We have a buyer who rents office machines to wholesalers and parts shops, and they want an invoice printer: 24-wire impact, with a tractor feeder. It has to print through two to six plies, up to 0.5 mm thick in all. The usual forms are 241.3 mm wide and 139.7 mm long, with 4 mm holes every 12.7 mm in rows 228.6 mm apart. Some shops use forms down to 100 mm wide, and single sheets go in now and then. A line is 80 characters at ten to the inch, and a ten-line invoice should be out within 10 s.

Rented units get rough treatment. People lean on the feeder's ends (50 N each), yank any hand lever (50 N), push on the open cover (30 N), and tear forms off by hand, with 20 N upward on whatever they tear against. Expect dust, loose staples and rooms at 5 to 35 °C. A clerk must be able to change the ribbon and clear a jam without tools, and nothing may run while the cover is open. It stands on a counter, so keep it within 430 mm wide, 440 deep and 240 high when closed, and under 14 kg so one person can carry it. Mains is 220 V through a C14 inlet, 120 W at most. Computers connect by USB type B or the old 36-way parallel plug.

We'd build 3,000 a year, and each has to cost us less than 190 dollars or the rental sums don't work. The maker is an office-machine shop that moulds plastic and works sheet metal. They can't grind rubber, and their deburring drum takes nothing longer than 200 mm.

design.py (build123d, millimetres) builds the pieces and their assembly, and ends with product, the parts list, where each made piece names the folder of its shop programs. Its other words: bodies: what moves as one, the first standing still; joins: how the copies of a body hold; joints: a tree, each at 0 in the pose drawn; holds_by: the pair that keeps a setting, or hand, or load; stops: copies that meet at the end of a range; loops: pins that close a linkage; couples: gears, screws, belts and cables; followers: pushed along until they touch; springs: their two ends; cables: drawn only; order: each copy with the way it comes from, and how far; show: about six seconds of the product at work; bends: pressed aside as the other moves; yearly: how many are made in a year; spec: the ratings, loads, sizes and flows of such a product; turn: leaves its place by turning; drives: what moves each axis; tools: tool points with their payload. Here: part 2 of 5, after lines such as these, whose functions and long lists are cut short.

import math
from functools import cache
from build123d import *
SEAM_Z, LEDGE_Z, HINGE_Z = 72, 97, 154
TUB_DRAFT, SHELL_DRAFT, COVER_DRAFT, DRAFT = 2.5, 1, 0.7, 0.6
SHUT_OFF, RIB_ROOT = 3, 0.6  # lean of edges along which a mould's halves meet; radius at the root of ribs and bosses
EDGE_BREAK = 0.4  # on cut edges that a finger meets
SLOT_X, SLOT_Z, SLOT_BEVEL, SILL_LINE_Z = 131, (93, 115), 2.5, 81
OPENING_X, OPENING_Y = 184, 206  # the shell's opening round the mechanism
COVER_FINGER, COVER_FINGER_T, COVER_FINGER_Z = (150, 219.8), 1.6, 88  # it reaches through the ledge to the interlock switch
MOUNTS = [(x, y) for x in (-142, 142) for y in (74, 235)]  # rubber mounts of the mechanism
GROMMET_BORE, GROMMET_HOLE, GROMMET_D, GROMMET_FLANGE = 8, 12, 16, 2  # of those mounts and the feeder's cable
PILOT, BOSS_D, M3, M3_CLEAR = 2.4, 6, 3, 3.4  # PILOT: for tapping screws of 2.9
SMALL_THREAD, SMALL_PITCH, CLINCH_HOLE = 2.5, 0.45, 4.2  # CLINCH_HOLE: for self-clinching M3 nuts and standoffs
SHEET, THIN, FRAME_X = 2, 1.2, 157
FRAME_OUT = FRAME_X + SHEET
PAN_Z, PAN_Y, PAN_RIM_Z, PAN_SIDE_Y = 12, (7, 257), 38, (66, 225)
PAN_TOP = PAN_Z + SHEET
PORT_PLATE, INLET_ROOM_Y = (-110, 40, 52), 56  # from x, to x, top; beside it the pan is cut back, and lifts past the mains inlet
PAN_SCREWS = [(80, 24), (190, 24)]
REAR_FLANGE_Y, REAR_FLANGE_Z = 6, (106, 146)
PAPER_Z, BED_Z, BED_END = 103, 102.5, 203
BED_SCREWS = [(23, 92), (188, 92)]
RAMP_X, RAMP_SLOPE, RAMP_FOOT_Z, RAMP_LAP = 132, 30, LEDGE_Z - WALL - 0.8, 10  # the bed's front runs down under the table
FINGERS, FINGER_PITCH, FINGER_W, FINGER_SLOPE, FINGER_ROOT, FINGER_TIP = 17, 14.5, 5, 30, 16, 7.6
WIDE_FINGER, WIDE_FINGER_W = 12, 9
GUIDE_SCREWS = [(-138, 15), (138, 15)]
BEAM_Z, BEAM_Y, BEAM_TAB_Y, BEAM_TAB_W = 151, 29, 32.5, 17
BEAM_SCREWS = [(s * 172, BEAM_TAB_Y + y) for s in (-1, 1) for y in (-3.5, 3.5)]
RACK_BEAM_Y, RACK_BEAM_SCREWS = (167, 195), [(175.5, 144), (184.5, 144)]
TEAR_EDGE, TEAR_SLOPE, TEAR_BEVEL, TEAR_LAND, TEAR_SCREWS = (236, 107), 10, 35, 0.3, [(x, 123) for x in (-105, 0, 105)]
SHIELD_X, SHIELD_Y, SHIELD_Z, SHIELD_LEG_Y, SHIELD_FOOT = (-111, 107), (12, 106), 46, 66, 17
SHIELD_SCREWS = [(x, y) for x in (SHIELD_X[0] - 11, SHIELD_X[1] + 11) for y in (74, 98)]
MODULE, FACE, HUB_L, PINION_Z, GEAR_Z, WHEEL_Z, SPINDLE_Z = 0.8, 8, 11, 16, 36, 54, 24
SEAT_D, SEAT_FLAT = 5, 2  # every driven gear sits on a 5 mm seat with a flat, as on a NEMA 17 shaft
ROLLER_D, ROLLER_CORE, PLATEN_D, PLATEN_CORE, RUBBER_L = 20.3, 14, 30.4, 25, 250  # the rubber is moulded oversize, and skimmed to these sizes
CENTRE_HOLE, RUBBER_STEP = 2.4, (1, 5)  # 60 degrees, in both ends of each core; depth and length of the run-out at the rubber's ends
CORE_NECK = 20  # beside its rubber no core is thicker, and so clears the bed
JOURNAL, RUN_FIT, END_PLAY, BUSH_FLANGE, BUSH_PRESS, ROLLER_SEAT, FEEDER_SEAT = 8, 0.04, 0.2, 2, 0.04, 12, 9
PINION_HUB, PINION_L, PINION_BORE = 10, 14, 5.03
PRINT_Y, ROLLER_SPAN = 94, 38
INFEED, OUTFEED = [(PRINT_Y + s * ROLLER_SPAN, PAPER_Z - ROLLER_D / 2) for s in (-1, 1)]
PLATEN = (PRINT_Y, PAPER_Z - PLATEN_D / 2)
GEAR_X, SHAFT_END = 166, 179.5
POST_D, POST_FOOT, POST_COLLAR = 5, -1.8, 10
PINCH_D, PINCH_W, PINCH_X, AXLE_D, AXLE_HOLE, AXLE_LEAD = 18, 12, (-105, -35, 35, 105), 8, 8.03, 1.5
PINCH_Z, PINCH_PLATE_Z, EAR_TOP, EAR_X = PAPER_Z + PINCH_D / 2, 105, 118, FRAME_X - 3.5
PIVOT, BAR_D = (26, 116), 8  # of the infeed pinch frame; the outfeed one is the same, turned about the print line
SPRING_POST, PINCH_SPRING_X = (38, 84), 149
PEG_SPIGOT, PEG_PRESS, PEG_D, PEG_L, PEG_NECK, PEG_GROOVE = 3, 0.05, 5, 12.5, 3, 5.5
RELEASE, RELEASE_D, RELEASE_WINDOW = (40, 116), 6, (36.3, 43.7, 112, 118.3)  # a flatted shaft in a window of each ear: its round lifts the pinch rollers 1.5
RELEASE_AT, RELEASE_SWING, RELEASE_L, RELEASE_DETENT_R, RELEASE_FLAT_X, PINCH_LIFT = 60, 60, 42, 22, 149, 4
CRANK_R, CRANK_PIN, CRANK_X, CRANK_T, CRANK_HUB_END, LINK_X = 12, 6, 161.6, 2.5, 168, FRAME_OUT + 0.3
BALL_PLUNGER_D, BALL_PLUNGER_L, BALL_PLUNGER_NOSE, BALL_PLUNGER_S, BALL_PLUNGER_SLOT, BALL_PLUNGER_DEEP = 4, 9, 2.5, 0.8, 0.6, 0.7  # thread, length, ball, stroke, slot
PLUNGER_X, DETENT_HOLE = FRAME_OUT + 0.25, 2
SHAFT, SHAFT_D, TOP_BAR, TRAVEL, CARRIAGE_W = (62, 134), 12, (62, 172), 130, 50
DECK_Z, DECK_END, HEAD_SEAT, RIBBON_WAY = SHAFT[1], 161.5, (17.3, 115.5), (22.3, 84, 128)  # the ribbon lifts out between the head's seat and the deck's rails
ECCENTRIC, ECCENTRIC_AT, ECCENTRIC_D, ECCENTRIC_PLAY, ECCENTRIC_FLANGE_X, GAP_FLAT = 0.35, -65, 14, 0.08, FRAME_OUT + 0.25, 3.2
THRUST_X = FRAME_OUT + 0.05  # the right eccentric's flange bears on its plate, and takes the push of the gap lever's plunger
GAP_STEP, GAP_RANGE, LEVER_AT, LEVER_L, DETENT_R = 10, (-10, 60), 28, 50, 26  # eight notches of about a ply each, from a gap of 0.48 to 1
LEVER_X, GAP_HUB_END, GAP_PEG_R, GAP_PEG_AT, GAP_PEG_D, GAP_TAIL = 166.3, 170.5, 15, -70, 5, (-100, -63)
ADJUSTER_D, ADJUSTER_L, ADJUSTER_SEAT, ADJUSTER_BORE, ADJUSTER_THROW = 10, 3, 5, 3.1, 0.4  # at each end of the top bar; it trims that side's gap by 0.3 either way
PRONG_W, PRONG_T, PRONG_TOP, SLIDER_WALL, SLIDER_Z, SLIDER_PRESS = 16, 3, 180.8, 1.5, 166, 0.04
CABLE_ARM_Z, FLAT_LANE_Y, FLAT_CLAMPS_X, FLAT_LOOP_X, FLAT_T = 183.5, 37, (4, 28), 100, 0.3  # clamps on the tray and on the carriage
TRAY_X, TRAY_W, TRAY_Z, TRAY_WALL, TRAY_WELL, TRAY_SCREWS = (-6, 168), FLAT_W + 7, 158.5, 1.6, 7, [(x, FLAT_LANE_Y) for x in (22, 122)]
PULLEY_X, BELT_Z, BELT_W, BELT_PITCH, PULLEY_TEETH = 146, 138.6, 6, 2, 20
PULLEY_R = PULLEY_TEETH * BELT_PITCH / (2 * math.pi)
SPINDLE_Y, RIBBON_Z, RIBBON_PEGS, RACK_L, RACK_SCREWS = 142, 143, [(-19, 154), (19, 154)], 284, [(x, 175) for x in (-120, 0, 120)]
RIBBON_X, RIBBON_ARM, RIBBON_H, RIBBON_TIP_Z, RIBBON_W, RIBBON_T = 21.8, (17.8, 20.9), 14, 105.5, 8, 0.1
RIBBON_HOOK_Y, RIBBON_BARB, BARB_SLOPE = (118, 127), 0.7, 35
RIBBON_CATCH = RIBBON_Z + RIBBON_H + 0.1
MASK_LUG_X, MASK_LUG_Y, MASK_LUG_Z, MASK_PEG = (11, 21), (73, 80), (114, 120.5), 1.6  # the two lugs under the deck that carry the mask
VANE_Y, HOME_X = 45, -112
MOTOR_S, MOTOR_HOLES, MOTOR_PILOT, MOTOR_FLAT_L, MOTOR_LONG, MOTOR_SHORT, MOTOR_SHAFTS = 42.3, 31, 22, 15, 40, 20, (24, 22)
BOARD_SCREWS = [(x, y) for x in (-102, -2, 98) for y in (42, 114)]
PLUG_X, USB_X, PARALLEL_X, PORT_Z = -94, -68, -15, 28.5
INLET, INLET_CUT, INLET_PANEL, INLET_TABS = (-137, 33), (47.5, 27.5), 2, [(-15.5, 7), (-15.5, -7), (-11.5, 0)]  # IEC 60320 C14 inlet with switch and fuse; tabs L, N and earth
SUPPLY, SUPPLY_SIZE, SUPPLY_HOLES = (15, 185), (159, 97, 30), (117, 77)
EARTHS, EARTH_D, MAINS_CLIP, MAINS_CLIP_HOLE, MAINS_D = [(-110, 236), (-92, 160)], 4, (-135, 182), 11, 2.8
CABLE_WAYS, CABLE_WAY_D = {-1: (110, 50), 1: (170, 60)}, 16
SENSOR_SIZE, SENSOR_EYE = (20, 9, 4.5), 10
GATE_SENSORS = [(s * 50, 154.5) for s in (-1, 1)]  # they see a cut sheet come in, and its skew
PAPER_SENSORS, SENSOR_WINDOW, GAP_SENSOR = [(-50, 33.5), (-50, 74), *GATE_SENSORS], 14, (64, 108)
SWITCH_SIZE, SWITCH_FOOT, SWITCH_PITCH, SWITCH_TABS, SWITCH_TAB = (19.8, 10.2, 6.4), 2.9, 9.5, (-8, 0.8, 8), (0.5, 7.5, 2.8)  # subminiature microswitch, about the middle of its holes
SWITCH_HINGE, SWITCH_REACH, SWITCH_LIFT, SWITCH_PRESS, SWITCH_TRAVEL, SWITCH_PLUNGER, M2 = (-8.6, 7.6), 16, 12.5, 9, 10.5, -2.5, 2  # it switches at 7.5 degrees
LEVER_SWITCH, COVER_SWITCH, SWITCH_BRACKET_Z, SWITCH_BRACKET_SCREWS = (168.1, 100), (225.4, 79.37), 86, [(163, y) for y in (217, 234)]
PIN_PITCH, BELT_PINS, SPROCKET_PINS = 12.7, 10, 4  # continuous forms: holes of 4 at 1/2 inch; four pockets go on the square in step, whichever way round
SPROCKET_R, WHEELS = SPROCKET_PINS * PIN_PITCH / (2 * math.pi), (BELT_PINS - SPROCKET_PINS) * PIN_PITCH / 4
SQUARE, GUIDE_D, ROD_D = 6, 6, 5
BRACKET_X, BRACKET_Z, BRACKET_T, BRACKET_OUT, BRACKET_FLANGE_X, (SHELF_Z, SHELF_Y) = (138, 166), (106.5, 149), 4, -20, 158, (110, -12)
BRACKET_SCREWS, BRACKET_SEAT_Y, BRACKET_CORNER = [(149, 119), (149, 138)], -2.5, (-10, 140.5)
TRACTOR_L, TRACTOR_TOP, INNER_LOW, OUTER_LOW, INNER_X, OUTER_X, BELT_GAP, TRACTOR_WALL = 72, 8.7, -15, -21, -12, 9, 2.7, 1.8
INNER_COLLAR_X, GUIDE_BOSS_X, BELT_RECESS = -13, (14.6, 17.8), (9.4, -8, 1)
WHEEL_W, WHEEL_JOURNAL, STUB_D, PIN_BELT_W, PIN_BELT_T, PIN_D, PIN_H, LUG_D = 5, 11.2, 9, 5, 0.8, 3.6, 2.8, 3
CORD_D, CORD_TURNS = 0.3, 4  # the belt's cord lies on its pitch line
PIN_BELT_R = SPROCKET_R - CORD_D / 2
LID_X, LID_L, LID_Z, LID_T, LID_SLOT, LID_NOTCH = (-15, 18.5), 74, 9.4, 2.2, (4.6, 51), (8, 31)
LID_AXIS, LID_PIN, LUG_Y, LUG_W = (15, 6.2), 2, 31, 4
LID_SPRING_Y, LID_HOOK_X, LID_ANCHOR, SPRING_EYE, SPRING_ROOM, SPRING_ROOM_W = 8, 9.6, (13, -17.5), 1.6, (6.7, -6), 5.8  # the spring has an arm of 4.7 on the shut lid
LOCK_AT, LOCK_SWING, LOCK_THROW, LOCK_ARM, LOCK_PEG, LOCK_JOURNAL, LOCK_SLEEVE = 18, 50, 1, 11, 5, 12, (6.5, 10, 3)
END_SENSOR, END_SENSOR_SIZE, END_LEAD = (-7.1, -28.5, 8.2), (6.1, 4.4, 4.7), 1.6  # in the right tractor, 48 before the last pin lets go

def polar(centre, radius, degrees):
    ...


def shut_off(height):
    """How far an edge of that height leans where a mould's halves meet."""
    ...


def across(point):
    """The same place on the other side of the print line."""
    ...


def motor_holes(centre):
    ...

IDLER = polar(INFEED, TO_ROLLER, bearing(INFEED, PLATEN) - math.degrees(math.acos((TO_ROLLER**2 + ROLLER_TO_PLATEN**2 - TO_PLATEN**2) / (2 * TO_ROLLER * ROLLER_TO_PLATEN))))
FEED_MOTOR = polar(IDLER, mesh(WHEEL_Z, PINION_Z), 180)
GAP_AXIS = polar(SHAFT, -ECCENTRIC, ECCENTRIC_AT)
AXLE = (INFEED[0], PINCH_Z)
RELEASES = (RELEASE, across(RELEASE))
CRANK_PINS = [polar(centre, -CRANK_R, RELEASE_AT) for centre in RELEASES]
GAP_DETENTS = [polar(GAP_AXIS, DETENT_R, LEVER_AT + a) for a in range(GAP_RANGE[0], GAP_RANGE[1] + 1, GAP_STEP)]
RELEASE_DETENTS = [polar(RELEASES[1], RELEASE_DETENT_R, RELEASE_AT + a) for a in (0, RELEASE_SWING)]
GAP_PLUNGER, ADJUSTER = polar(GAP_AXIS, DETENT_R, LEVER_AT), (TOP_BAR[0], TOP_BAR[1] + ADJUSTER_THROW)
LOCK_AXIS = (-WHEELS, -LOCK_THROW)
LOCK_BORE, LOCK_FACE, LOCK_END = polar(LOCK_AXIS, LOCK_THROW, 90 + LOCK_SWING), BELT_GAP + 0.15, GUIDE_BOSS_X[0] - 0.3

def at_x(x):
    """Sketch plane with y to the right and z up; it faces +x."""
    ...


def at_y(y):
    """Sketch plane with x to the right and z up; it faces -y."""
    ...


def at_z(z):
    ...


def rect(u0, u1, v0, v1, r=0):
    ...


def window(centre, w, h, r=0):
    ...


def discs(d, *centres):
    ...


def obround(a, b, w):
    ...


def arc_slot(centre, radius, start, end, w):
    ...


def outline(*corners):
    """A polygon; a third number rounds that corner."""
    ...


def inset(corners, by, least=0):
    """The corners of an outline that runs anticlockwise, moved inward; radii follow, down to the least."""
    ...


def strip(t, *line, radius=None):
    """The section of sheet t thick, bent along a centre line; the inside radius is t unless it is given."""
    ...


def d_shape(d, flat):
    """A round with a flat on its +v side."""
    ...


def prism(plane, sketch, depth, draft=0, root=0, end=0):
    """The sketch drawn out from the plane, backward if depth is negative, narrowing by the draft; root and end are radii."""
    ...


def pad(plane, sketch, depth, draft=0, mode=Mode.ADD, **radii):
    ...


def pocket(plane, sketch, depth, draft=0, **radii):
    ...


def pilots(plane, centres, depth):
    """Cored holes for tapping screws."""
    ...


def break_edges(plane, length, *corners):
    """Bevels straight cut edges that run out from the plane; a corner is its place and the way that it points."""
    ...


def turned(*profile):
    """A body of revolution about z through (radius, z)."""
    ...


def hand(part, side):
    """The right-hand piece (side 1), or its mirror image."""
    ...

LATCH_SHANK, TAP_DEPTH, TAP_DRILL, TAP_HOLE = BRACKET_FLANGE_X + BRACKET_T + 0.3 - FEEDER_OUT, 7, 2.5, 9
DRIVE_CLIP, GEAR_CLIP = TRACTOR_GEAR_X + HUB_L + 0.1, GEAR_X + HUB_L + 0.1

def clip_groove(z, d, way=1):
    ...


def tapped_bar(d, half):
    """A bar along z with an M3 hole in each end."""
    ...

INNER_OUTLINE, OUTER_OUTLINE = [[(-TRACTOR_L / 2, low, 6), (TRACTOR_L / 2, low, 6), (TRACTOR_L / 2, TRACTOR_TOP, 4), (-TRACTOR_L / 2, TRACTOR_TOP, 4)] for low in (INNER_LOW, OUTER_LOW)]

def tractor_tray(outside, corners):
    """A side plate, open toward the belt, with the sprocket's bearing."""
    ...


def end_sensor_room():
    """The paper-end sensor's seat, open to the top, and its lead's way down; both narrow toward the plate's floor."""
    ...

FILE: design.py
def make_tractor_inner(side):
    floor, (_, y, top), (_, wide, high) = INNER_X + TRACTOR_WALL, END_SENSOR, END_SENSOR_SIZE
    with BuildPart() as plate:
        tractor_tray(INNER_X, INNER_OUTLINE)
        pad(at_x(INNER_X), discs(STUB_D + 2, (-WHEELS, 0)) + discs(13, (WHEELS, 0)) - discs(9.4, (WHEELS, 0)), INNER_COLLAR_X - INNER_X)  # collars round the shafts
        pad(at_x(floor), discs(STUB_D + 2, (-WHEELS, 0)), -BELT_GAP - floor, DRAFT, root=RIB_ROOT)
        pad(at_x(-BELT_GAP), discs(STUB_D, (-WHEELS, 0)), 2 * BELT_GAP, DRAFT)  # the idler's axle
        for end in (INNER_COLLAR_X, BELT_GAP):  # slides on the guide shaft
            pocket(at_x(end), discs(GUIDE_D + 0.32, (-WHEELS, 0)), (INNER_X + BELT_GAP) / 2 - end, 0.55)
        pad(at_x(floor), rect(-8, 8, 4.3, 6), BELT_GAP - 0.2 - floor, DRAFT)  # shoe under the belt
        pad(at_x(floor), discs(9.6), -0.7 - floor, DRAFT, root=RIB_ROOT)
        pocket(at_x(INNER_X), discs(6.6), -BELT_GAP - INNER_X, DRAFT)
        pocket(at_x(-BELT_GAP), discs(M3_CLEAR), BELT_GAP)
        if side > 0:
            pad(at_x(floor), rect(y - wide / 2 - 1.6, y + wide / 2 + 1.6, top - high - 1.3, TRACTOR_TOP - 1), -BELT_GAP - floor, DRAFT)
            add(end_sensor_room(), mode=Mode.SUBTRACT)
    return hand(plate.part, side)


def make_tractor_outer(side):
    floor, heel, (bearing_end, boss_end) = OUTER_X - TRACTOR_WALL, LID_AXIS[0] + LID_Z - LID_AXIS[1], GUIDE_BOSS_X
    eye, end, low = (LID_ANCHOR[0], LID_ANCHOR[1] - SPRING_EYE / 2), 0.75 - TRACTOR_L / 2, OUTER_LOW + 0.75
    with BuildPart() as plate:
        tractor_tray(OUTER_X, OUTER_OUTLINE)
        pad(at_x(BELT_GAP), strip(1.4, (end, BELT_RECESS[1] - BELT_RECESS[0] / 2 - 0.1), (end, low), (end + 9, low), radius=4.55), 0.1 - 2 * BELT_GAP, DRAFT)  # closes the end under the belt's recess
        pad(at_x(floor), discs(BOSS_D - 0.4), -0.7 - floor, DRAFT, root=RIB_ROOT)
        pilots(at_x(-0.7), [(0, 0)], floor + 1.2)
        for s in (-1, 1):  # hinge lugs; the open lid stops on their ends
            pad(at_x(OUTER_X), rect(s * LUG_Y, s * (LUG_Y + LUG_W), 2, TRACTOR_TOP - 0.15) & outline(*inset(OUTER_OUTLINE, 0.15)), heel - OUTER_X, DRAFT)
            pocket(at_y(s * LUG_Y), rect(heel - 3, heel + 1, TRACTOR_TOP - 3.2, LID_Z) - rect(0, heel, 0, TRACTOR_TOP - 0.2, 3), -s * LUG_W)
            pocket(at_y(s * LUG_Y), discs(LID_PIN, LID_AXIS), -s * LUG_W)
        pad(at_x(OUTER_X), discs(LOCK_JOURNAL + 3.2, LOCK_AXIS), boss_end - OUTER_X, DRAFT, root=RIB_ROOT)  # bears the lock lever, and guides the tractor on its shaft a second time
        pocket(at_x(floor), discs(LOCK_JOURNAL + 0.28, LOCK_AXIS), bearing_end - floor, DRAFT, end=0.3)
        pocket(at_x(bearing_end), discs(GUIDE_D + 0.25, (-WHEELS, 0)), boss_end - bearing_end)
        pocket(at_x(floor), arc_slot(LOCK_AXIS, LOCK_ARM, LOCK_AT - LOCK_SWING + 0.5, LOCK_AT - 0.5, LOCK_PEG + 0.4), TRACTOR_WALL)
        pocket(at_x(SPRING_ROOM[0]), rect(LID_SPRING_Y - SPRING_ROOM_W / 2, LID_SPRING_Y + SPRING_ROOM_W / 2, SPRING_ROOM[1], LID_Z), OUTER_X - SPRING_ROOM[0])  # room for the lid's spring
        pad(at_x(OUTER_X), window((LID_SPRING_Y, eye[1] - 0.2), 2, 4.6), eye[0] + 2.5 - OUTER_X, DRAFT)  # the spring's eye
        pocket(at_y(LID_SPRING_Y + 1), discs(SPRING_EYE, eye), 2)
    return hand(plate.part, side)


def make_tractor_lid(side):
    top, (notch_x, notch_l) = LID_Z + LID_T, LID_NOTCH
    with BuildPart() as lid:
        pad(at_z(LID_Z), rect(*LID_X, -LID_L / 2, LID_L / 2, 2), LID_T, 3)
        fillet(lid.edges().group_by(Axis.Z)[-1], 0.8)
        pocket(at_z(LID_Z), obround((0, (LID_SLOT[0] - LID_SLOT[1]) / 2), (0, (LID_SLOT[1] - LID_SLOT[0]) / 2), LID_SLOT[0]), LID_T)
        pocket(at_z(LID_Z), window((0, 0), LID_SLOT[0] + 0.4, LID_L + 1), 0.9)  # the pins leave under the ends
        pocket(at_z(LID_Z), rect(notch_x, LID_X[1] + 2, -notch_l / 2, notch_l / 2, 1), LID_T)
        for s in (-1, 1):
            pocket(at_z(top), rect(notch_x - 0.6, LID_X[1] + 1, s * (notch_l / 2 - 2), s * (LID_L / 2 + 1)), -0.5)  # the wings lie a step lower
            pocket(at_z(LID_Z), rect(LID_AXIS[0] + 1.7, LID_X[1] + 1, 0, s * (WHEELS + 4.6)), LID_T)  # the open lid clears the shafts
            pad(at_z(LID_Z), rect(OUTER_X - 1.6, OUTER_X - 0.2, s * 17, s * 28), TRACTOR_TOP - 0.06 - LID_Z)  # feet that leave the paper's gap
            pad(at_z(LID_Z), window((LID_AXIS[0], s * (LUG_Y - 0.2 - LUG_W / 2)), 5, LUG_W), LID_AXIS[1] - 2.4 - LID_Z, DRAFT)
        fillet(lid.edges().filter_by(Axis.Y).group_by(Axis.Z)[0], 2.2)
        pad(at_z(LID_Z), rect(notch_x - 3, LID_HOOK_X + 0.9, LID_SPRING_Y - 2.6, LID_SPRING_Y + 2.6, 1), LID_T)  # the spring's eye
        pocket(at_z(LID_Z), discs(SPRING_EYE, (LID_HOOK_X - 0.9 - SPRING_EYE / 2, LID_SPRING_Y)), LID_T)
        pocket(at_y(LUG_Y), discs(LID_PIN + 0.2, LID_AXIS), 2 * LUG_Y)
    return hand(lid.part, side)


def make_lock_lever(side):
    """Its rubber sleeve is off the journal's centre: raised, it squeezes the guide shaft; pressed down, it lies true and lets go."""
    floor, peg = OUTER_X - TRACTOR_WALL - 0.15, polar(LOCK_AXIS, LOCK_ARM, LOCK_AT)
    with BuildPart() as lever:
        pad(at_x(LOCK_FACE), discs(LOCK_JOURNAL + 2.6, LOCK_AXIS) + obround(LOCK_AXIS, peg, LOCK_PEG + 2), floor - LOCK_FACE, DRAFT)
        pad(at_x(floor), discs(LOCK_JOURNAL + 0.1, LOCK_AXIS), LOCK_END - floor, DRAFT)
        pad(at_x(floor), discs(LOCK_PEG, peg), LID_X[1] - floor, DRAFT)
        pocket(at_x(LOCK_FACE), discs(2, peg), LID_X[1] - 2 - LOCK_FACE, DRAFT)
        pocket(at_x(LOCK_FACE), discs(LOCK_SLEEVE[1] - 0.3, LOCK_BORE), LOCK_SLEEVE[2], DRAFT)
        pocket(at_x(LOCK_FACE), discs(GUIDE_D + 1.6, polar(LOCK_AXIS, 0.9 * LOCK_THROW, 90 + LOCK_SWING / 2)), LOCK_END - LOCK_FACE, DRAFT)
    return hand(lever.part, side)


def pin_wheel():
    with BuildSketch() as wheel:
        Circle(PIN_BELT_R - 0.03)
        with PolarLocations(PIN_BELT_R, SPROCKET_PINS):
            Circle(LUG_D / 2 + 0.15, mode=Mode.SUBTRACT)
    return wheel.sketch


def make_sprocket():
    with BuildPart() as sprocket:
        extrude(pin_wheel(), WHEEL_W / 2, both=True)
        for s in (-1, 1):
            pad(at_z(s * WHEEL_W / 2), discs(WHEEL_JOURNAL), s * 3)
        pocket(at_z(-WHEEL_W / 2 - 3), window((0, 0), SQUARE + 0.15, SQUARE + 0.15), WHEEL_W + 6)
    return sprocket.part


def make_belt_idler():
    with BuildPart() as idler:
        extrude(pin_wheel(), WHEEL_W / 2, both=True)
        Hole(STUB_D / 2 + 0.1)
    return idler.part


def pin_places():
    """Each pin's foot on the belt's pitch line, and the way it points."""
    places = []
    for k in range(-BELT_PINS // 2, BELT_PINS // 2):
        run, s = abs(k + 0.5) * PIN_PITCH, math.copysign(1, k + 0.5)
        turn = min(max(run - WHEELS, 0) / SPROCKET_R, math.pi)
        along = min(run, WHEELS) - max(run - WHEELS - math.pi * SPROCKET_R, 0)
        places.append(((s * (along + SPROCKET_R * math.sin(turn)), SPROCKET_R * math.cos(turn)), 90 - s * math.degrees(turn)))
    return places


def belt_loop(radius):
    return obround((-WHEELS, 0), (WHEELS, 0), 2 * radius)


def make_belt_cord():
    with BuildPart() as cord:
        extrude(belt_loop(PIN_BELT_R + CORD_D) - belt_loop(PIN_BELT_R), CORD_TURNS * CORD_D / 2, both=True)
    return cord.part


def belt_room():
    """Inside the belt, between the lugs that the sprocket drives."""
    return belt_loop(PIN_BELT_R) - discs(LUG_D, *[polar(foot, -CORD_D / 2, way) for foot, way in pin_places()])


def make_pin_belt():
    back, cord, room = PIN_BELT_T - CORD_D / 2, make_belt_cord(), prism(at_z(-PIN_BELT_W), belt_room(), 2 * PIN_BELT_W)
    pin = turned((0, 0), (PIN_D / 2, 0), (PIN_D / 2, back + 0.8), (0.8, back + PIN_H), (0, back + PIN_H))
    with BuildPart() as belt:
        extrude(belt_loop(PIN_BELT_R + PIN_BELT_T), PIN_BELT_W / 2, both=True)
        with Locations(*[Pos(*foot) * Rot(0, 0, way) * Rot(0, 90, 0) for foot, way in pin_places()]):
            add(pin)
        add([room, cord], mode=Mode.SUBTRACT)
    return belt.part


# Frame

BEND = 2 * SHEET  # from a flange's outer face to the flat of its web
MID = SHEET / 2
SUPPLY_SCREWS = [(SUPPLY[0] + a * SUPPLY_HOLES[0] / 2, SUPPLY[1] + b * SUPPLY_HOLES[1] / 2) for a in (-1, 1) for b in (-1, 1)]
GAP_SENSOR_SCREW, *SENSOR_STUDS = [(u + SENSOR_EYE, v) for u, v in (GAP_SENSOR, *PAPER_SENSORS)]
LEVER_SWITCH_SCREWS, COVER_SWITCH_SCREWS = [[polar(centre, s * SWITCH_PITCH / 2, way) for s in (-1, 1)] for centre, way in ((LEVER_SWITCH, 90), (COVER_SWITCH, 0))]
HOME_SCREW, CLIP_STUD = (HOME_X + SENSOR_EYE, VANE_Y - 2), (MAINS_CLIP[0] + MAINS_CLIP_HOLE, MAINS_CLIP[1])
PORT_CORNER = 1
PORTS = [((PLUG_X, PORT_Z), 14, 14), ((USB_X, PORT_Z - 1.4), 13, 12), ((PARALLEL_X, PORT_Z), 62, 15)]


def make_pan(edge_break=EDGE_BREAK):
    (rear, front), (x0, x1, top), web_x, z = PAN_Y, PORT_PLATE, FRAME_X - BEND, PAN_Z + MID
    with BuildPart() as pan:
        pad(at_z(PAN_Z), outline((x0, rear + BEND), (web_x, rear + BEND, 3), (web_x, front - BEND), (-web_x, front - BEND), (-web_x, INLET_ROOM_Y, 3), (x0, INLET_ROOM_Y, 3)), SHEET)
        pad(at_x(x0), strip(SHEET, (rear + 10, z), (rear + MID, z), (rear + MID, top)), x1 - x0)  # port plate
        pad(at_x(-web_x), strip(SHEET, (front - 10, z), (front - MID, z), (front - MID, PAN_RIM_Z)), 2 * web_x)
        for s in (-1, 1):
            pad(at_y(PAN_SIDE_Y[1]), strip(SHEET, (s * (FRAME_X - 10), z), (s * (FRAME_X - MID), z), (s * (FRAME_X - MID), PAN_RIM_Z)), PAN_SIDE_Y[1] - PAN_SIDE_Y[0])
            pocket(at_x(s * FRAME_X), discs(CLINCH_HOLE, *PAN_SCREWS), -s * SHEET)
        pocket(at_z(PAN_Z), discs(GROMMET_HOLE, *MOUNTS) + discs(CLINCH_HOLE, *BOARD_SCREWS, *SHIELD_SCREWS) + discs(M3_CLEAR, *SUPPLY_SCREWS) + discs(EARTH_D, *EARTHS, CLIP_STUD), SHEET)
        for centre, w, h in PORTS:
            pocket(at_y(rear), window(centre, w, h, PORT_CORNER), -SHEET)
        if edge_break:
            chamfer([edge for wire in pan.faces().sort_by(Axis.Y)[0].inner_wires() for edge in wire.edges()], edge_break)
    return pan.part


def make_side_plate(side):
    rear, tab = REAR_FLANGE_Y + BEND, (BEAM_TAB_Y - BEAM_TAB_W / 2, BEAM_TAB_Y + BEAM_TAB_W / 2)
    heel = FEED_MOTOR[1] - 25 if side > 0 else INLET[1] + 22
    web = [(rear, heel, 3), (58, heel, 3), (PAN_SIDE_Y[0], PAN_TOP, 3), (BED_END - 3, PAN_TOP, 3), (BED_END - 3, 110, 3), (RACK_BEAM_Y[1], 152, 3), (135, 152, 3), (118, 182, 3), (54, 182, 3), (54, BEAM_Z - BEND, 2), (tab[1], BEAM_Z - BEND), (rear, BEAM_Z - BEND, 0)]
    with BuildPart() as plate:
        pad(at_x(FRAME_X), outline(*web), SHEET)
        pad(at_z(REAR_FLANGE_Z[0]), strip(SHEET, (FRAME_X + MID, rear + 6), (FRAME_X + MID, REAR_FLANGE_Y + MID), (BRACKET_X[0] + 3, REAR_FLANGE_Y + MID)), REAR_FLANGE_Z[1] - REAR_FLANGE_Z[0])
        pad(at_y(tab[1]), strip(SHEET, (FRAME_X + MID, BEAM_Z - 10), (FRAME_X + MID, BEAM_Z - MID), (BEAM_SCREWS[-1][0] + 6, BEAM_Z - MID)), tab[1] - tab[0])
        pocket(at_y(REAR_FLANGE_Y), discs(CLINCH_HOLE, *BRACKET_SCREWS), -SHEET)
        pocket(at_z(BEAM_Z), discs(CLINCH_HOLE, *BEAM_SCREWS[2:]), -SHEET)
        face = at_x(FRAME_X)
        pocket(face, discs(ROLLER_SEAT, INFEED, PLATEN, OUTFEED) + discs(ECCENTRIC_D, GAP_AXIS), SHEET)  # reamed
        pocket(face, discs(M3_CLEAR, *PAN_SCREWS, *BED_SCREWS, *RACK_BEAM_SCREWS, PIVOT, across(PIVOT)) + discs(CABLE_WAY_D, CABLE_WAYS[side]), SHEET)
        pocket(face, discs(PEG_SPIGOT, SPRING_POST, across(SPRING_POST)) + discs(SEAT_D, *RELEASES) + discs(ADJUSTER_SEAT, ADJUSTER), SHEET)  # reamed
        if side > 0:
            pocket(face, discs(MOTOR_PILOT + 0.2, FEED_MOTOR) + discs(M3_CLEAR, *motor_holes(FEED_MOTOR)) + discs(POST_D, IDLER, across(IDLER)) + discs(M2, *LEVER_SWITCH_SCREWS), SHEET)
            pocket(face, arc_slot(RELEASES[1], CRANK_R, RELEASE_AT + 181, RELEASE_AT + 179 + RELEASE_SWING, CRANK_PIN + 0.5) + discs(DETENT_HOLE, *RELEASE_DETENTS), SHEET)
        else:
            pocket(face, arc_slot(GAP_AXIS, GAP_PEG_R, GAP_PEG_AT + GAP_RANGE[0] + 0.5, GAP_PEG_AT + GAP_RANGE[1] - 0.5, GAP_PEG_D + 0.5), SHEET)
            pocket(face, discs(DETENT_HOLE, *GAP_DETENTS) + discs(CLINCH_HOLE, GAP_SENSOR_SCREW), SHEET)
    return hand(plate.part, side)


def finger_places():
    return [(k - (FINGERS - 1) / 2) * FINGER_PITCH for k in range(FINGERS)]


def make_paper_bed():
    """Its ramp lifts a cut sheet from the table, and its lap under the table keeps staples out of the electrics."""
    web_x, z, root, low = FRAME_X - BEND, BED_Z - MID, FINGER_ROOT + 1, RAMP_FOOT_Z - MID
    foot = OPENING_Y - 1
    brow = foot - (z - low) / math.tan(math.radians(RAMP_SLOPE))
    tip = (FINGER_TIP, z - (FINGER_ROOT - FINGER_TIP) * math.tan(math.radians(FINGER_SLOPE)))
    with BuildPart() as bed:
        pad(at_z(BED_Z), rect(-web_x, web_x, 10, BED_END, 2), -SHEET)
        pocket(at_z(BED_Z), rect(-SLOT_X - 1, SLOT_X + 1, 0, root), -SHEET)
        pocket(at_z(BED_Z), rect(-RAMP_X - SHEET, RAMP_X + SHEET, brow - 3, BED_END), -SHEET)
        pad(at_x(-RAMP_X), strip(SHEET, (brow - 6, z), (brow, z), (foot, low), (OPENING_Y + RAMP_LAP, low)), 2 * RAMP_X)
        for k, x in enumerate(finger_places()):
            wide = WIDE_FINGER_W if k == WIDE_FINGER else FINGER_W
            pad(at_x(x - wide / 2), strip(SHEET, (root + 4, z), (FINGER_ROOT, z), tip), wide)
        for s in (-1, 1):
            for y, _ in BED_SCREWS:
                pad(at_y(y + 9), strip(SHEET, (s * (FRAME_X - 10), z), (s * (FRAME_X - MID), z), (s * (FRAME_X - MID), 86)), 18)
            pocket(at_x(s * FRAME_X), discs(CLINCH_HOLE, *BED_SCREWS), -s * SHEET)
            for y in (PRINT_Y - 45, PRINT_Y + 45):  # the pinch springs pass here
                pocket(at_z(BED_Z), window((s * (PINCH_SPRING_X + 2), y), 12, 16, 2), -SHEET)
        for (y, _), w in ((INFEED, 15), (PLATEN, 18.5), (OUTFEED, 15)):
            pocket(at_z(BED_Z), window((0, y), RUBBER_L + 3, w, 1), -SHEET)
            pocket(at_z(BED_Z), window((0, y), RUBBER_L + 3 + 2 * EDGE_BREAK, w + 2 * EDGE_BREAK, 1 + EDGE_BREAK), -EDGE_BREAK, 45)
        break_edges(at_x(-web_x), 2 * web_x, (BED_END, BED_Z, 45))
        pocket(at_z(BED_Z), discs(M3_CLEAR, *GUIDE_SCREWS) + discs(9, *MOUNTS[::2]) + discs(5, *PAPER_SENSORS) + discs(M3, *SENSOR_STUDS), -SHEET)
    return bed.part


def make_inlet_guide():
    """Its ribs lift the paper's edge over the bed's fingers."""
    floor, rear, end = 93, 4.9, GUIDE_SCREWS[1][0] + 5
    with BuildPart() as guide:
        pad(at_z(floor - 1.8), rect(-end, end, rear - 0.05, 20, 1), 1.8, 1)
        pad(at_z(floor), rect(-SLOT_X, SLOT_X, rear, rear + 1.5), 3, 1)
        for k in range(FINGERS + 1):
            pad(at_z(floor), window(((k - FINGERS / 2) * FINGER_PITCH, (rear + FINGER_ROOT + 0.6) / 2), 1.5, FINGER_ROOT + 0.6 - rear), PAPER_Z - floor, DRAFT)
        pocket(at_x(-SLOT_X), outline((rear - 1, floor + 3.4), (FINGER_ROOT - 1.5, PAPER_Z), (rear - 1, PAPER_Z)), 2 * SLOT_X)
        pad(at_z(floor), discs(BOSS_D, *GUIDE_SCREWS), BED_Z - SHEET - floor, DRAFT)
        pilots(at_z(BED_Z - SHEET), GUIDE_SCREWS, -10)
    return guide.part


def make_carriage_beam():
    (rear, front), z, end = (BEAM_Y - 22, BEAM_Y + 20), BEAM_Z + MID, BEAM_SCREWS[-1][0] + 6
    half = [(PULLEY_X + 20, rear, 2), (PULLEY_X + 20, BEAM_TAB_Y - 8), (end, BEAM_TAB_Y - 8, 2), (end, BEAM_TAB_Y + 8, 2), (PULLEY_X + 20, front, 2)]
    with BuildPart() as beam:
        pad(at_z(BEAM_Z), outline(*half, *[(-c[0], *c[1:]) for c in half[::-1]]), SHEET)
        pad(at_x(-120), strip(SHEET, (front - 6, z), (front + BEND - MID, z), (front + BEND - MID, BEAM_Z + 12)), 240)
        pocket(at_z(BEAM_Z), discs(M3_CLEAR, *BEAM_SCREWS, *motor_holes((-PULLEY_X, BEAM_Y))) + discs(MOTOR_PILOT + 0.2, (-PULLEY_X, BEAM_Y)), SHEET)
        pocket(at_z(BEAM_Z), obround((PULLEY_X - 5, BEAM_Y), (PULLEY_X + 2, BEAM_Y), POST_D + 0.3), SHEET)  # the idler's post slides here to tighten the belt
        pocket(at_z(BEAM_Z), discs(CLINCH_HOLE, HOME_SCREW, *TRAY_SCREWS), SHEET)
        break_edges(at_x(-120), 240, (front + BEND - SHEET, BEAM_Z + 12, 135), (front + BEND, BEAM_Z + 12, 45))
    return beam.part

def make_cable_tray():
    """The flat cables roll on its floor, which bridges the idler's screw; its own screws lie sunk in wells."""
    (start, end), (rear, front), under, foot = TRAY_X, [FLAT_LANE_Y + s * TRAY_W / 2 for s in (-1, 1)], TRAY_Z - TRAY_WALL, BEAM_Z + SHEET
    with BuildPart() as tray:
        pad(at_z(under), rect(start, end, rear, front, 1), TRAY_WALL)
        for edge, s, skirt_end in ((rear, 1, PULLEY_X - 14), (front, -1, end - 4)):
            pad(at_z(TRAY_Z), rect(FLAT_CLAMPS_X[0] + 10, end - 1, edge, edge + s * TRAY_WALL), 2.5, 1)  # lips that keep the loop in its lane
            pad(at_z(under), rect(start + 1, skirt_end, edge, edge + s * TRAY_WALL), foot - under, 1)
        fillet(tray.edges().filter_by(Axis.X).filter_by_position(Axis.Z, under - 0.1, TRAY_Z + 0.1).filter_by_position(Axis.Y, rear + 1, front - 1), TRAY_WALL / 2)
        pad(at_z(under), discs(TRAY_WELL + 2 * TRAY_WALL, *TRAY_SCREWS), foot - under, 1, root=TRAY_WALL / 2)
        pocket(at_z(TRAY_Z), discs(TRAY_WELL, *TRAY_SCREWS), foot + TRAY_WALL - TRAY_Z, 1, end=RIB_ROOT)
        fillet([edge for edge in tray.edges().filter_by_position(Axis.Z, TRAY_Z, TRAY_Z).filter_by(GeomType.CIRCLE) if edge.is_closed], 0.8)
        pocket(at_z(foot), discs(M3_CLEAR, *TRAY_SCREWS), TRAY_WALL)
    return tray.part


def make_rack_beam():
    (rear, front), z, web_x = RACK_BEAM_Y, DECK_Z - MID, FRAME_X - BEND
    with BuildPart() as beam:
        pad(at_z(DECK_Z), rect(-web_x, web_x, rear, front - BEND), -SHEET)
        pad(at_x(-web_x), strip(SHEET, (front - 10, z), (front - MID, z), (front - MID, DECK_Z - 18)), 2 * web_x)
        for s in (-1, 1):
            pad(at_y(front - BEND - 1), strip(SHEET, (s * (FRAME_X - 10), z), (s * (FRAME_X - MID), z), (s * (FRAME_X - MID), DECK_Z + 16)), front - BEND - 2 - rear)
            pocket(at_x(s * FRAME_X), discs(CLINCH_HOLE, *RACK_BEAM_SCREWS), -s * SHEET)
        pocket(at_z(DECK_Z), discs(CLINCH_HOLE, *RACK_SCREWS), -SHEET)
        pocket(at_y(front), discs(CLINCH_HOLE, *TEAR_SCREWS), SHEET)
        break_edges(at_x(-web_x), 2 * web_x, (rear, DECK_Z - SHEET, -135), (front - SHEET, DECK_Z - 18, -135), (front, DECK_Z - 18, -45))
    return beam.part


TEAR_LIP = polar(TEAR_EDGE, TEAR_LAND, 90 - TEAR_SLOPE)  # where its bevel starts


def make_tear_bar():
    """A straight edge just outside the cover, against which a form is parted at its perforation; its slope leads the paper out."""
    y, tip = RACK_BEAM_Y[1] + THIN / 2, polar(TEAR_EDGE, THIN / 2, 90 - TEAR_SLOPE)
    knee = tip[1] + (tip[0] - y) * math.tan(math.radians(TEAR_SLOPE))
    with BuildPart() as bar:
        pad(at_x(-SLOT_X), strip(THIN, (y, TEAR_SCREWS[0][1] + 5), (y, knee), tip), 2 * SLOT_X)
        pocket(at_x(-SLOT_X), outline(polar(TEAR_LIP, -1, 180 - TEAR_BEVEL), polar(TEAR_LIP, 5, 90), polar(TEAR_LIP, 5, 180 - TEAR_BEVEL)), 2 * SLOT_X)
        pocket(at_y(RACK_BEAM_Y[1]), discs(M3_CLEAR, *TEAR_SCREWS), -THIN)
        break_edges(at_x(-SLOT_X), 2 * SLOT_X, (RACK_BEAM_Y[1] + THIN, TEAR_SCREWS[0][1] + 5, 45))
        for s in (-1, 1):  # no sharp corners outside the cover: 3 off each
            pocket(at_z(LEDGE_Z), outline((s * (SLOT_X - 4), TEAR_LIP[0] + 1), (s * (SLOT_X + 1), TEAR_LIP[0] - 4), (s * (SLOT_X + 1), TEAR_LIP[0] + 1)), 15)
    return bar.part


COVER_SWITCH_X = COVER_FINGER[0] + SWITCH_SIZE[2] / 2


def make_switch_bracket():
    """It hangs under the ledge, and carries the cover's interlock switch."""
    x, z, ((screw_x, rear), (_, front)) = COVER_SWITCH_X + MID, SWITCH_BRACKET_Z - MID, SWITCH_BRACKET_SCREWS
    with BuildPart() as bracket:
        pad(at_y(front + 5), strip(SHEET, (screw_x + 5, z), (x, z), (x, COVER_SWITCH[1] - 4.5)), front - rear + 10)
        pocket(at_z(SWITCH_BRACKET_Z), discs(M3_CLEAR, *SWITCH_BRACKET_SCREWS), -SHEET)
        pocket(at_x(COVER_SWITCH_X), discs(M2, *COVER_SWITCH_SCREWS), SHEET)
    return bracket.part


def make_shield():
    (x0, x1), (y0, y1), z, foot = SHIELD_X, SHIELD_Y, SHIELD_Z + MID, PAN_TOP + MID
    with BuildPart() as shield:
        pad(at_y(y1), strip(SHEET, (x0 - SHIELD_FOOT, foot), (x0, foot), (x0, z), (x1, z), (x1, foot), (x1 + SHIELD_FOOT, foot)), y1 - SHIELD_LEG_Y)
        pad(at_z(SHIELD_Z), rect(x0 + BEND - MID, x1 - BEND + MID, y0, SHIELD_LEG_Y + 5, 2), SHEET)
        pocket(at_z(PAN_TOP), discs(M3_CLEAR, *SHIELD_SCREWS), SHEET)
        for x in range(-80, 81, 10):
            pocket(at_z(SHIELD_Z), obround((x, 72), (x, 96), 3), SHEET)
    return shield.part


def make_cross_bar():
    return tapped_bar(BAR_D, FRAME_X)


PEG_HOOK = FRAME_X - PINCH_SPRING_X


def make_spring_post():
    spigot = (PEG_SPIGOT + PEG_PRESS) / 2
    with BuildPart() as post:
        revolve(Plane.XZ * outline((0, -SHEET), (spigot - 0.3, -SHEET), (spigot, 0.3 - SHEET), (spigot, 0), (PEG_D / 2, 0), (PEG_D / 2, PEG_L), (0, PEG_L)), Axis.Z)
        pocket(at_z(PEG_HOOK - PEG_GROOVE / 2), discs(PEG_D + 1) - discs(PEG_NECK), PEG_GROOVE)  # for the spring's hook
    return post.part


POST_COLLAR_L = GEAR_X - FRAME_OUT - 0.1
POST_GROOVE, POST_L = POST_COLLAR_L + HUB_L + 0.2, SHAFT_END - FRAME_OUT + 0.5


def make_gear_post():
    r, foot = (POST_D - RUN_FIT) / 2, POST_FOOT
    with BuildPart() as post:
        revolve(Plane.XZ * outline((0, foot + TAP_HOLE + 0.7), (TAP_DRILL / 2, foot + TAP_HOLE), (TAP_DRILL / 2, foot + TAP_DEPTH), (M3 / 2, foot + TAP_DEPTH), (M3 / 2, foot), (r - 0.3, foot), (r, foot + 0.3), (r, 0), (POST_COLLAR / 2, 0), (POST_COLLAR / 2, POST_COLLAR_L), (r, POST_COLLAR_L), (r, POST_L - 0.4), (r - 0.4, POST_L), (0, POST_L)), Axis.Z)
        clip_groove(POST_GROOVE, 3.2)
    return post.part


# Paper feed

SHOULDER, JOURNAL_END, CORE_END = FRAME_X - BUSH_FLANGE - END_PLAY, GEAR_X - 2, RUBBER_L / 2 + 0.5
CENTRE_DEPTH = CENTRE_HOLE / 2 / math.tan(math.radians(30))


def make_roller_core(d):
    journal, seat, centre = (JOURNAL - RUN_FIT) / 2, (SEAT_D - RUN_FIT) / 2, CENTRE_HOLE / 2
    with BuildPart() as core:
        revolve(Plane.XZ * outline((0, CENTRE_DEPTH - JOURNAL_END), (centre, -JOURNAL_END), (journal - 0.5, -JOURNAL_END), (journal, 0.5 - JOURNAL_END), (journal, -SHOULDER), (d / 2, -SHOULDER), (d / 2, SHOULDER), (journal, SHOULDER), (journal, JOURNAL_END - 0.5), (journal - 0.5, JOURNAL_END), (seat, JOURNAL_END), (seat, SHAFT_END - 0.4), (seat - 0.4, SHAFT_END), (centre, SHAFT_END), (0, SHAFT_END - CENTRE_DEPTH)), Axis.Z)
        if d > CORE_NECK:
            for s in (-1, 1):
                pocket(at_z(s * CORE_END), discs(d + 1) - discs(CORE_NECK), s * (SHOULDER - CORE_END))
        pocket(at_z(GEAR_X), rect(-4, 4, SEAT_FLAT, 4), 20)
        clip_groove(GEAR_CLIP, 3.2)
    return core.part


def make_roller_rubber(d, core, stock=0):
    deep, length = RUBBER_STEP
    with BuildPart() as rubber:
        Cylinder(d / 2 - deep, RUBBER_L)
        Cylinder(d / 2 + stock, RUBBER_L - 2 * length)
        Hole(core / 2)
    return rubber.part


def teeth(count):
    """Involute teeth of 20 degrees with backlash; the first points along +u."""
    pitch, angle = MODULE * count / 2, math.radians(20)
    base, tip, root = pitch * math.cos(angle), pitch + MODULE, pitch - 1.25 * MODULE
    involute = lambda a: math.tan(a) - a
    half = lambda r: math.degrees((math.pi * MODULE / 4 - 0.04) / pitch + involute(angle) - involute(math.acos(min(base / r, 1))))
    low = max(base, root)
    with BuildSketch() as sketch:
        with BuildLine():
            for k in range(count):
                at = lambda r, s, tooth=k: polar((0, 0), r, tooth * 360 / count + s * half(r))
                for s in (-1, 1):
                    ThreePointArc(at(low, s), at((low + tip) / 2, s), at(tip, s))
                    if low > root:
                        Line(at(root, s), at(low, s))
                Line(at(tip, -1), at(tip, 1))
                Line(at(root, 1), at(root, -1, k + 1))
        make_face()
    return sketch.sketch


def make_gear(count, free=False):
    """A driven gear has a flat in its bore; a free one turns on a post."""
    hub, rim = SEAT_D + 4, MODULE * (count - 2.5) - 4
    with BuildPart() as gear:
        extrude(teeth(count), FACE)
        for z, depth in ((0, 2.9), (FACE, -2.9)):
            pocket(at_z(z), discs(rim) - discs(hub), depth)
        pad(at_z(FACE), discs(hub), HUB_L - FACE)
        pocket(Plane.XY, discs(POST_D + 0.16) if free else d_shape(SEAT_D - 0.06, SEAT_FLAT - 0.02), HUB_L)
    return gear.part


PINION_SCREW_Z = (FACE + PINION_L) / 2


def make_pinion():
    """Its set screw bears on the motor shaft's flat."""
    with BuildPart() as pinion:
        extrude(teeth(PINION_Z), FACE)
        pad(at_z(FACE), discs(PINION_HUB), PINION_L - FACE)
        pocket(Plane.XY, discs(PINION_BORE), PINION_L)
        pocket(at_y(0), discs(SMALL_THREAD, (0, PINION_SCREW_Z)), -PINION_HUB)
    return pinion.part


PINCH_REAR, PINCH_LIP, PINCH_LIP_SLOPE = PIVOT[0] - 8, 7, 30
PINCH_TIP = polar((PINCH_REAR - 1, PINCH_PLATE_Z + THIN / 2), PINCH_LIP, 180 - PINCH_LIP_SLOPE)
# Both edges of each lip are broken: a point on each bevel, clear of the metal, and its slope
PINCH_BEVELS = [(polar(polar(PINCH_TIP, s * (THIN / 2 - EDGE_BREAK), 90 - PINCH_LIP_SLOPE), -1, slope), slope) for s, slope in ((1, 15), (-1, -60))]
PINCH_BEVELS += [((PINCH_REAR - 1 + AXLE[0] + 13 - u, v), -math.copysign(180, slope) - slope) for (u, v), slope in PINCH_BEVELS]  # the front lip mirrors the rear one


def make_pinch_frame(bevels=PINCH_BEVELS):
    """The upper paper guide, with ears for its pivot bar, the release shaft and the rollers' axle."""
    z, web_x, rear, front = PINCH_PLATE_Z + THIN / 2, EAR_X - 2 * THIN, PINCH_REAR, AXLE[0] - 11
    knee, lip, top, nose = PINCH_PLATE_Z + 2 * THIN, AXLE[0] + 13, PIVOT[1] + 7.5, AXLE[0] + 7
    (eye_x, eye_y), half = PAPER_SENSORS[1], SENSOR_WINDOW / 2
    ear = outline((rear, knee), (front, knee), (front + 2, knee), (front + 4, PINCH_PLATE_Z), (nose, PINCH_PLATE_Z, 3), (nose, EAR_TOP + 1, 4), (front + 5, EAR_TOP + 1), (front + 1, top, 3), (rear, top, 4))
    with BuildPart() as frame:
        pad(at_z(PINCH_PLATE_Z), rect(-web_x, web_x, rear, front), THIN)
        pad(at_x(-SLOT_X), strip(THIN, PINCH_TIP, (rear - 1, z), (lip, z), polar((lip, z), PINCH_LIP, PINCH_LIP_SLOPE)), 2 * SLOT_X)
        for start, slope in bevels:
            pocket(at_x(-SLOT_X), outline(start, polar(start, 3, slope), polar(start, 2, slope + math.copysign(45, slope))), 2 * SLOT_X)
        for x in PINCH_X:
            pocket(at_z(PINCH_PLATE_Z), window((x, AXLE[0]), PINCH_W + 0.6, 14.6, 0.6), THIN)
        pocket(at_z(PINCH_PLATE_Z), discs(SENSOR_WINDOW, *map(across, GATE_SENSORS)) + rect(eye_x - half, eye_x + half, eye_y - half - 1, eye_y + half, 2), 6)  # nothing bright lies over the paper sensors
        for s in (-1, 1):
            pad(at_y(front), strip(THIN, (s * (EAR_X - 8), z), (s * (EAR_X - THIN / 2), z), (s * (EAR_X - THIN / 2), knee + 2)), front - rear)
            pad(at_x(s * EAR_X), ear, -s * THIN)
            pocket(at_x(s * EAR_X), discs(BAR_D + 0.2, PIVOT) + discs(AXLE_HOLE, AXLE) + rect(*RELEASE_WINDOW, 0.6), -s * THIN)
    return frame.part


AXLE_END, AXLE_CLIP = FRAME_X - END_PLAY, EAR_X + 0.1


def make_pinch_axle():
    """Its full diameter runs through both ears, and a clip outside each holds the frame on it."""
    with BuildPart() as axle:
        Cylinder(AXLE_D / 2, 2 * AXLE_END)
        chamfer(axle.edges().filter_by(GeomType.CIRCLE), AXLE_LEAD)  # it picks up the rollers as they lie in their windows
        for s in (-1, 1):
            pocket(at_z(s * PINCH_SPRING_X - PEG_GROOVE / 2), discs(AXLE_D + 1) - discs(PEG_NECK), PEG_GROOVE)  # for the spring's hook
            clip_groove(s * AXLE_CLIP, 6, s)
    return axle.part


def make_pinch_roller():
    with BuildPart() as roller:
        for s in (-1, 1):
            pad(Plane.XY, discs(PINCH_D + 0.04), s * PINCH_W / 2, DRAFT)
            pocket(at_z(s * PINCH_W / 2), discs(PINCH_D - 3.2), s * (1 - PINCH_W / 2), 1)
            pad(at_z(s), discs(AXLE_D + 3.4), s * (PINCH_W / 2 - 1), 1)
        Hole(AXLE_D / 2 + 0.1)
    return roller.part


CRANK_CLIP, RELEASE_END = CRANK_HUB_END + 0.1, CRANK_HUB_END + 3


def make_release_shaft():
    """Its flats lie under the windows of the pinch frame's ears, and one of them drives it."""
    r, seat = RELEASE_D / 2, (SEAT_D - RUN_FIT) / 2
    with BuildPart() as shaft:
        revolve(Plane.XZ * outline((0, -FRAME_OUT), (seat - 0.4, -FRAME_OUT), (seat, 0.4 - FRAME_OUT), (seat, -AXLE_END), (r, -AXLE_END), (r, AXLE_END), (seat, AXLE_END), (seat, RELEASE_END - 0.4), (seat - 0.4, RELEASE_END), (0, RELEASE_END)), Axis.Z)
        for s in (-1, 1):
            pocket(at_z(s * RELEASE_FLAT_X), rect(-4, 4, SEAT_FLAT, 4), s * 30)
        clip_groove(CRANK_CLIP, 3.2)
    return shaft.part


def crank(centre, pin_end):
    """A hub on a release shaft's flat, and the pin that carries the link."""
    pin, back, hub = polar(centre, -CRANK_R, RELEASE_AT), CRANK_X + CRANK_T, discs(SEAT_D + 4, centre)
    pad(at_x(CRANK_X), obround(centre, pin, CRANK_PIN + 5), CRANK_T)
    pad(at_x(CRANK_X), hub, FRAME_OUT + END_PLAY - CRANK_X)
    pad(at_x(back), hub, CRANK_HUB_END - back, DRAFT)
    pad(at_x(CRANK_X), discs(CRANK_PIN, pin), pin_end - CRANK_X, DRAFT)
    pocket(at_x(back), discs(2.4, pin), CRANK_X - 1 - back)
    pocket(at_x(FRAME_OUT), Pos(*centre) * d_shape(SEAT_D - 0.06, SEAT_FLAT - 0.02), CRANK_HUB_END - FRAME_OUT)


def lever_arm(centre, length, at, root):
    tip = polar(centre, length - 4, at)
    return outline(*[polar(end, half, at + 90) for end, half in ((centre, root / 2), (centre, -root / 2), (tip, -4), (tip, 4))]) + discs(8, tip)


def finger_grip(x, centre, length, at):
    pad(at_x(x), obround(polar(centre, length - 14, at), polar(centre, length - 3, at), 2.2), 9, DRAFT)


def plunger_boss(x, centre, bore):
    """It stands on both sides of an arm whose inner face is at x; its thread is tapped after moulding."""
    for end in (PLUNGER_X, PLUNGER_X + BALL_PLUNGER_L):
        pad(at_x(x), discs(2 * BALL_PLUNGER_D, centre), end - x, DRAFT)
    pocket(at_x(PLUNGER_X), discs(bore, centre), BALL_PLUNGER_L + 1)


def make_release_crank():
    with BuildPart() as part:
        crank(RELEASE, LINK_X)
    return part.part


def make_release_lever(bore=BALL_PLUNGER_D):
    """Forward, the pinch rollers grip cut sheets; back, they stand clear for tractor forms, the knob and jams. Its pin stops in the side plate's slot."""
    centre = RELEASES[1]
    with BuildPart() as lever:
        pad(at_x(CRANK_X), discs(14, centre) + lever_arm(centre, RELEASE_L, RELEASE_AT, 14), CRANK_T)
        crank(centre, FRAME_X + 0.2)
        finger_grip(CRANK_X + CRANK_T, centre, RELEASE_L, RELEASE_AT)
        plunger_boss(CRANK_X, RELEASE_DETENTS[0], bore)
    return lever.part


def make_release_link():
    with BuildPart() as link:
        pad(at_x(LINK_X), obround(*CRANK_PINS, 6) + discs(CRANK_PIN + 4.6, *CRANK_PINS), SHEET)
        pocket(at_x(LINK_X), discs(CRANK_PIN + 0.2, *CRANK_PINS), SHEET)
    return link.part


def make_spring(d, wire, length):
    """A pull spring, as long as the inside of its hooks."""
    with BuildPart() as spring:
        extrude(discs(d) - discs(d - 2 * wire), length)
    return spring.part


# Carriage

CARRIAGE_SHOULDER, GAP_CLIP, CARRIAGE_SHAFT_END = FRAME_X - 0.1, GAP_HUB_END + 0.1, GAP_HUB_END + 3


def make_carriage_shaft():
    r, seat, shoulder = (SHAFT_D - RUN_FIT) / 2, (JOURNAL - RUN_FIT) / 2, CARRIAGE_SHOULDER
    end = [(r, shoulder - 0.5), (r - 0.5, shoulder), (seat, shoulder), (seat, CARRIAGE_SHAFT_END - 0.5), (seat - 0.5, CARRIAGE_SHAFT_END), (0, CARRIAGE_SHAFT_END)]
    with BuildPart() as shaft:
        revolve(Plane.XZ * outline(*end, *[(a, -z) for a, z in end[::-1]]), Axis.Z)
        for s in (-1, 1):
            pocket(at_z(s * FRAME_X), rect(-5, 5, GAP_FLAT, 5), s * 20)
            clip_groove(s * GAP_CLIP, 6, s)
    return shaft.part


def eccentric_journal():
    """It turns in the side plate's bore; the shaft's seat lies off that centre."""
    pad(at_x(ECCENTRIC_FLANGE_X), discs(ECCENTRIC_D - ECCENTRIC_PLAY, GAP_AXIS), FRAME_X - ECCENTRIC_FLANGE_X)


def eccentric_seat():
    pocket(at_x(FRAME_X), Pos(*SHAFT) * d_shape(JOURNAL - 0.06, GAP_FLAT - 0.02), GAP_HUB_END - FRAME_X)


def make_eccentric():
    with BuildPart() as eccentric:
        eccentric_journal()
        pad(at_x(THRUST_X), discs(ECCENTRIC_D + 4, GAP_AXIS), 1.6)
        pad(at_x(THRUST_X + 1.6), discs(JOURNAL + 4.4, SHAFT), GAP_HUB_END - THRUST_X - 1.6, DRAFT)
        eccentric_seat()
    return eccentric.part


def make_gap_lever(bore=BALL_PLUNGER_D):
    peg = polar(GAP_AXIS, GAP_PEG_R, GAP_PEG_AT)
    tail = outline(GAP_AXIS, *[polar(GAP_AXIS, 30, at) + (2,) for at in GAP_TAIL])
    drum, lobe = discs(ECCENTRIC_D + 4.2, GAP_AXIS), obround(GAP_AXIS, peg, GAP_PEG_D + 3.4)
    with BuildPart() as lever:
        pad(at_x(LEVER_X), drum + lobe + lever_arm(GAP_AXIS, LEVER_L, LEVER_AT, 16) + tail, 2.5)  # the tail covers the sensor at the three thin settings
        for shape in (drum, lobe):
            pad(at_x(LEVER_X), shape, ECCENTRIC_FLANGE_X - LEVER_X, DRAFT)
        pad(at_x(LEVER_X), obround(polar(GAP_AXIS, 8, LEVER_AT), GAP_PLUNGER, 1.8), -6, DRAFT)  # rib that backs the plunger
        eccentric_journal()
        for shape in (discs(ECCENTRIC_D + 0.8, GAP_AXIS), obround(GAP_AXIS, peg, GAP_PEG_D)):
            pocket(at_x(LEVER_X + 2.5), shape, -7.8, DRAFT)
        pad(at_x(LEVER_X - 5.3), discs(JOURNAL + 3.2, SHAFT), GAP_HUB_END - LEVER_X + 5.3, DRAFT)
        pad(at_x(ECCENTRIC_FLANGE_X), discs(GAP_PEG_D, peg), FRAME_X + 0.2 - ECCENTRIC_FLANGE_X)  # stops in the side plate's slot
        finger_grip(LEVER_X + 2.5, GAP_AXIS, LEVER_L, LEVER_AT)
        plunger_boss(LEVER_X, GAP_PLUNGER, bore)
        eccentric_seat()
    return hand(lever.part, -1)


ADJUSTER_SPIGOT = SHEET - 0.2


def make_gap_adjuster():
    """The top bar's screw passes off its centre: it is turned until the head runs parallel to the platen, and the screw then clamps it."""
    r, seat = ADJUSTER_D / 2, (ADJUSTER_SEAT - RUN_FIT) / 2
    with BuildPart() as adjuster:
        revolve(Plane.XZ * outline((0, -ADJUSTER_SPIGOT), (seat - 0.2, -ADJUSTER_SPIGOT), (seat, 0.2 - ADJUSTER_SPIGOT), (seat, 0), (r, 0), (r, ADJUSTER_L), (0, ADJUSTER_L)), Axis.Z)
        with Locations((0, -ADJUSTER_THROW)):
            Hole(ADJUSTER_BORE / 2)
    return adjuster.part


BELT_RUN = BEAM_Y + PULLEY_R  # pitch line of the run that the carriage grips
BELT_BACK, BELT_LAND, BELT_INNER = 0.38, 0.25, 1  # GT2: its back, its lands and its teeth's tips, from the pitch line


def under_barb(s):
    """The hook's inner face, from the deck up to the barb's tip; it slopes, so that a pull spreads the hook."""
    face, tip = RIBBON_WAY[0] - 0.25, RIBBON_X - RIBBON_BARB
    return [(s * RIBBON_WAY[0], DECK_Z), *[(s * x, RIBBON_CATCH + (RIBBON_X - x) / math.tan(math.radians(BARB_SLOPE))) for x in (face, tip)]]


PRONG_FACE = TOP_BAR[0] - BAR_D / 2 - SLIDER_WALL + (TOP_BAR[1] - DECK_Z) * math.tan(math.radians(DRAFT))


def prong(grow=0):
    """The fork's fixed prong, or the same shape that much larger."""
    return prism(at_z(DECK_Z), window((0, PRONG_FACE - PRONG_T / 2), PRONG_W + 2 * grow, PRONG_T + 2 * grow), PRONG_TOP - DECK_Z, DRAFT)


def lug_taper(s):
    """A lug and the window over it narrow together, from the deck's top down to the lug's underside."""
    (inner, outer), (rear, front), lean = MASK_LUG_X, MASK_LUG_Y, shut_off(DECK_Z - MASK_LUG_Z[1])
    return prism(at_z(DECK_Z), rect(s * (inner - lean), s * (outer + lean), rear - 5, front + 0.3 + lean), MASK_LUG_Z[0] - DECK_Z, SHUT_OFF)


def lug_window(s, floor):
    """The shaft from the deck's top down to a lug's shelf."""
    return lug_taper(s) & prism(at_z(DECK_Z), rect(0, s * CARRIAGE_W, MASK_LUG_Y[0], PRINT_Y), floor - DECK_Z, DRAFT)


def hook_taper():
    """The hooks narrow toward their barbs."""
    return prism(at_z(DECK_Z), rect(-CARRIAGE_W, CARRIAGE_W, *RIBBON_HOOK_Y), 30, SHUT_OFF)
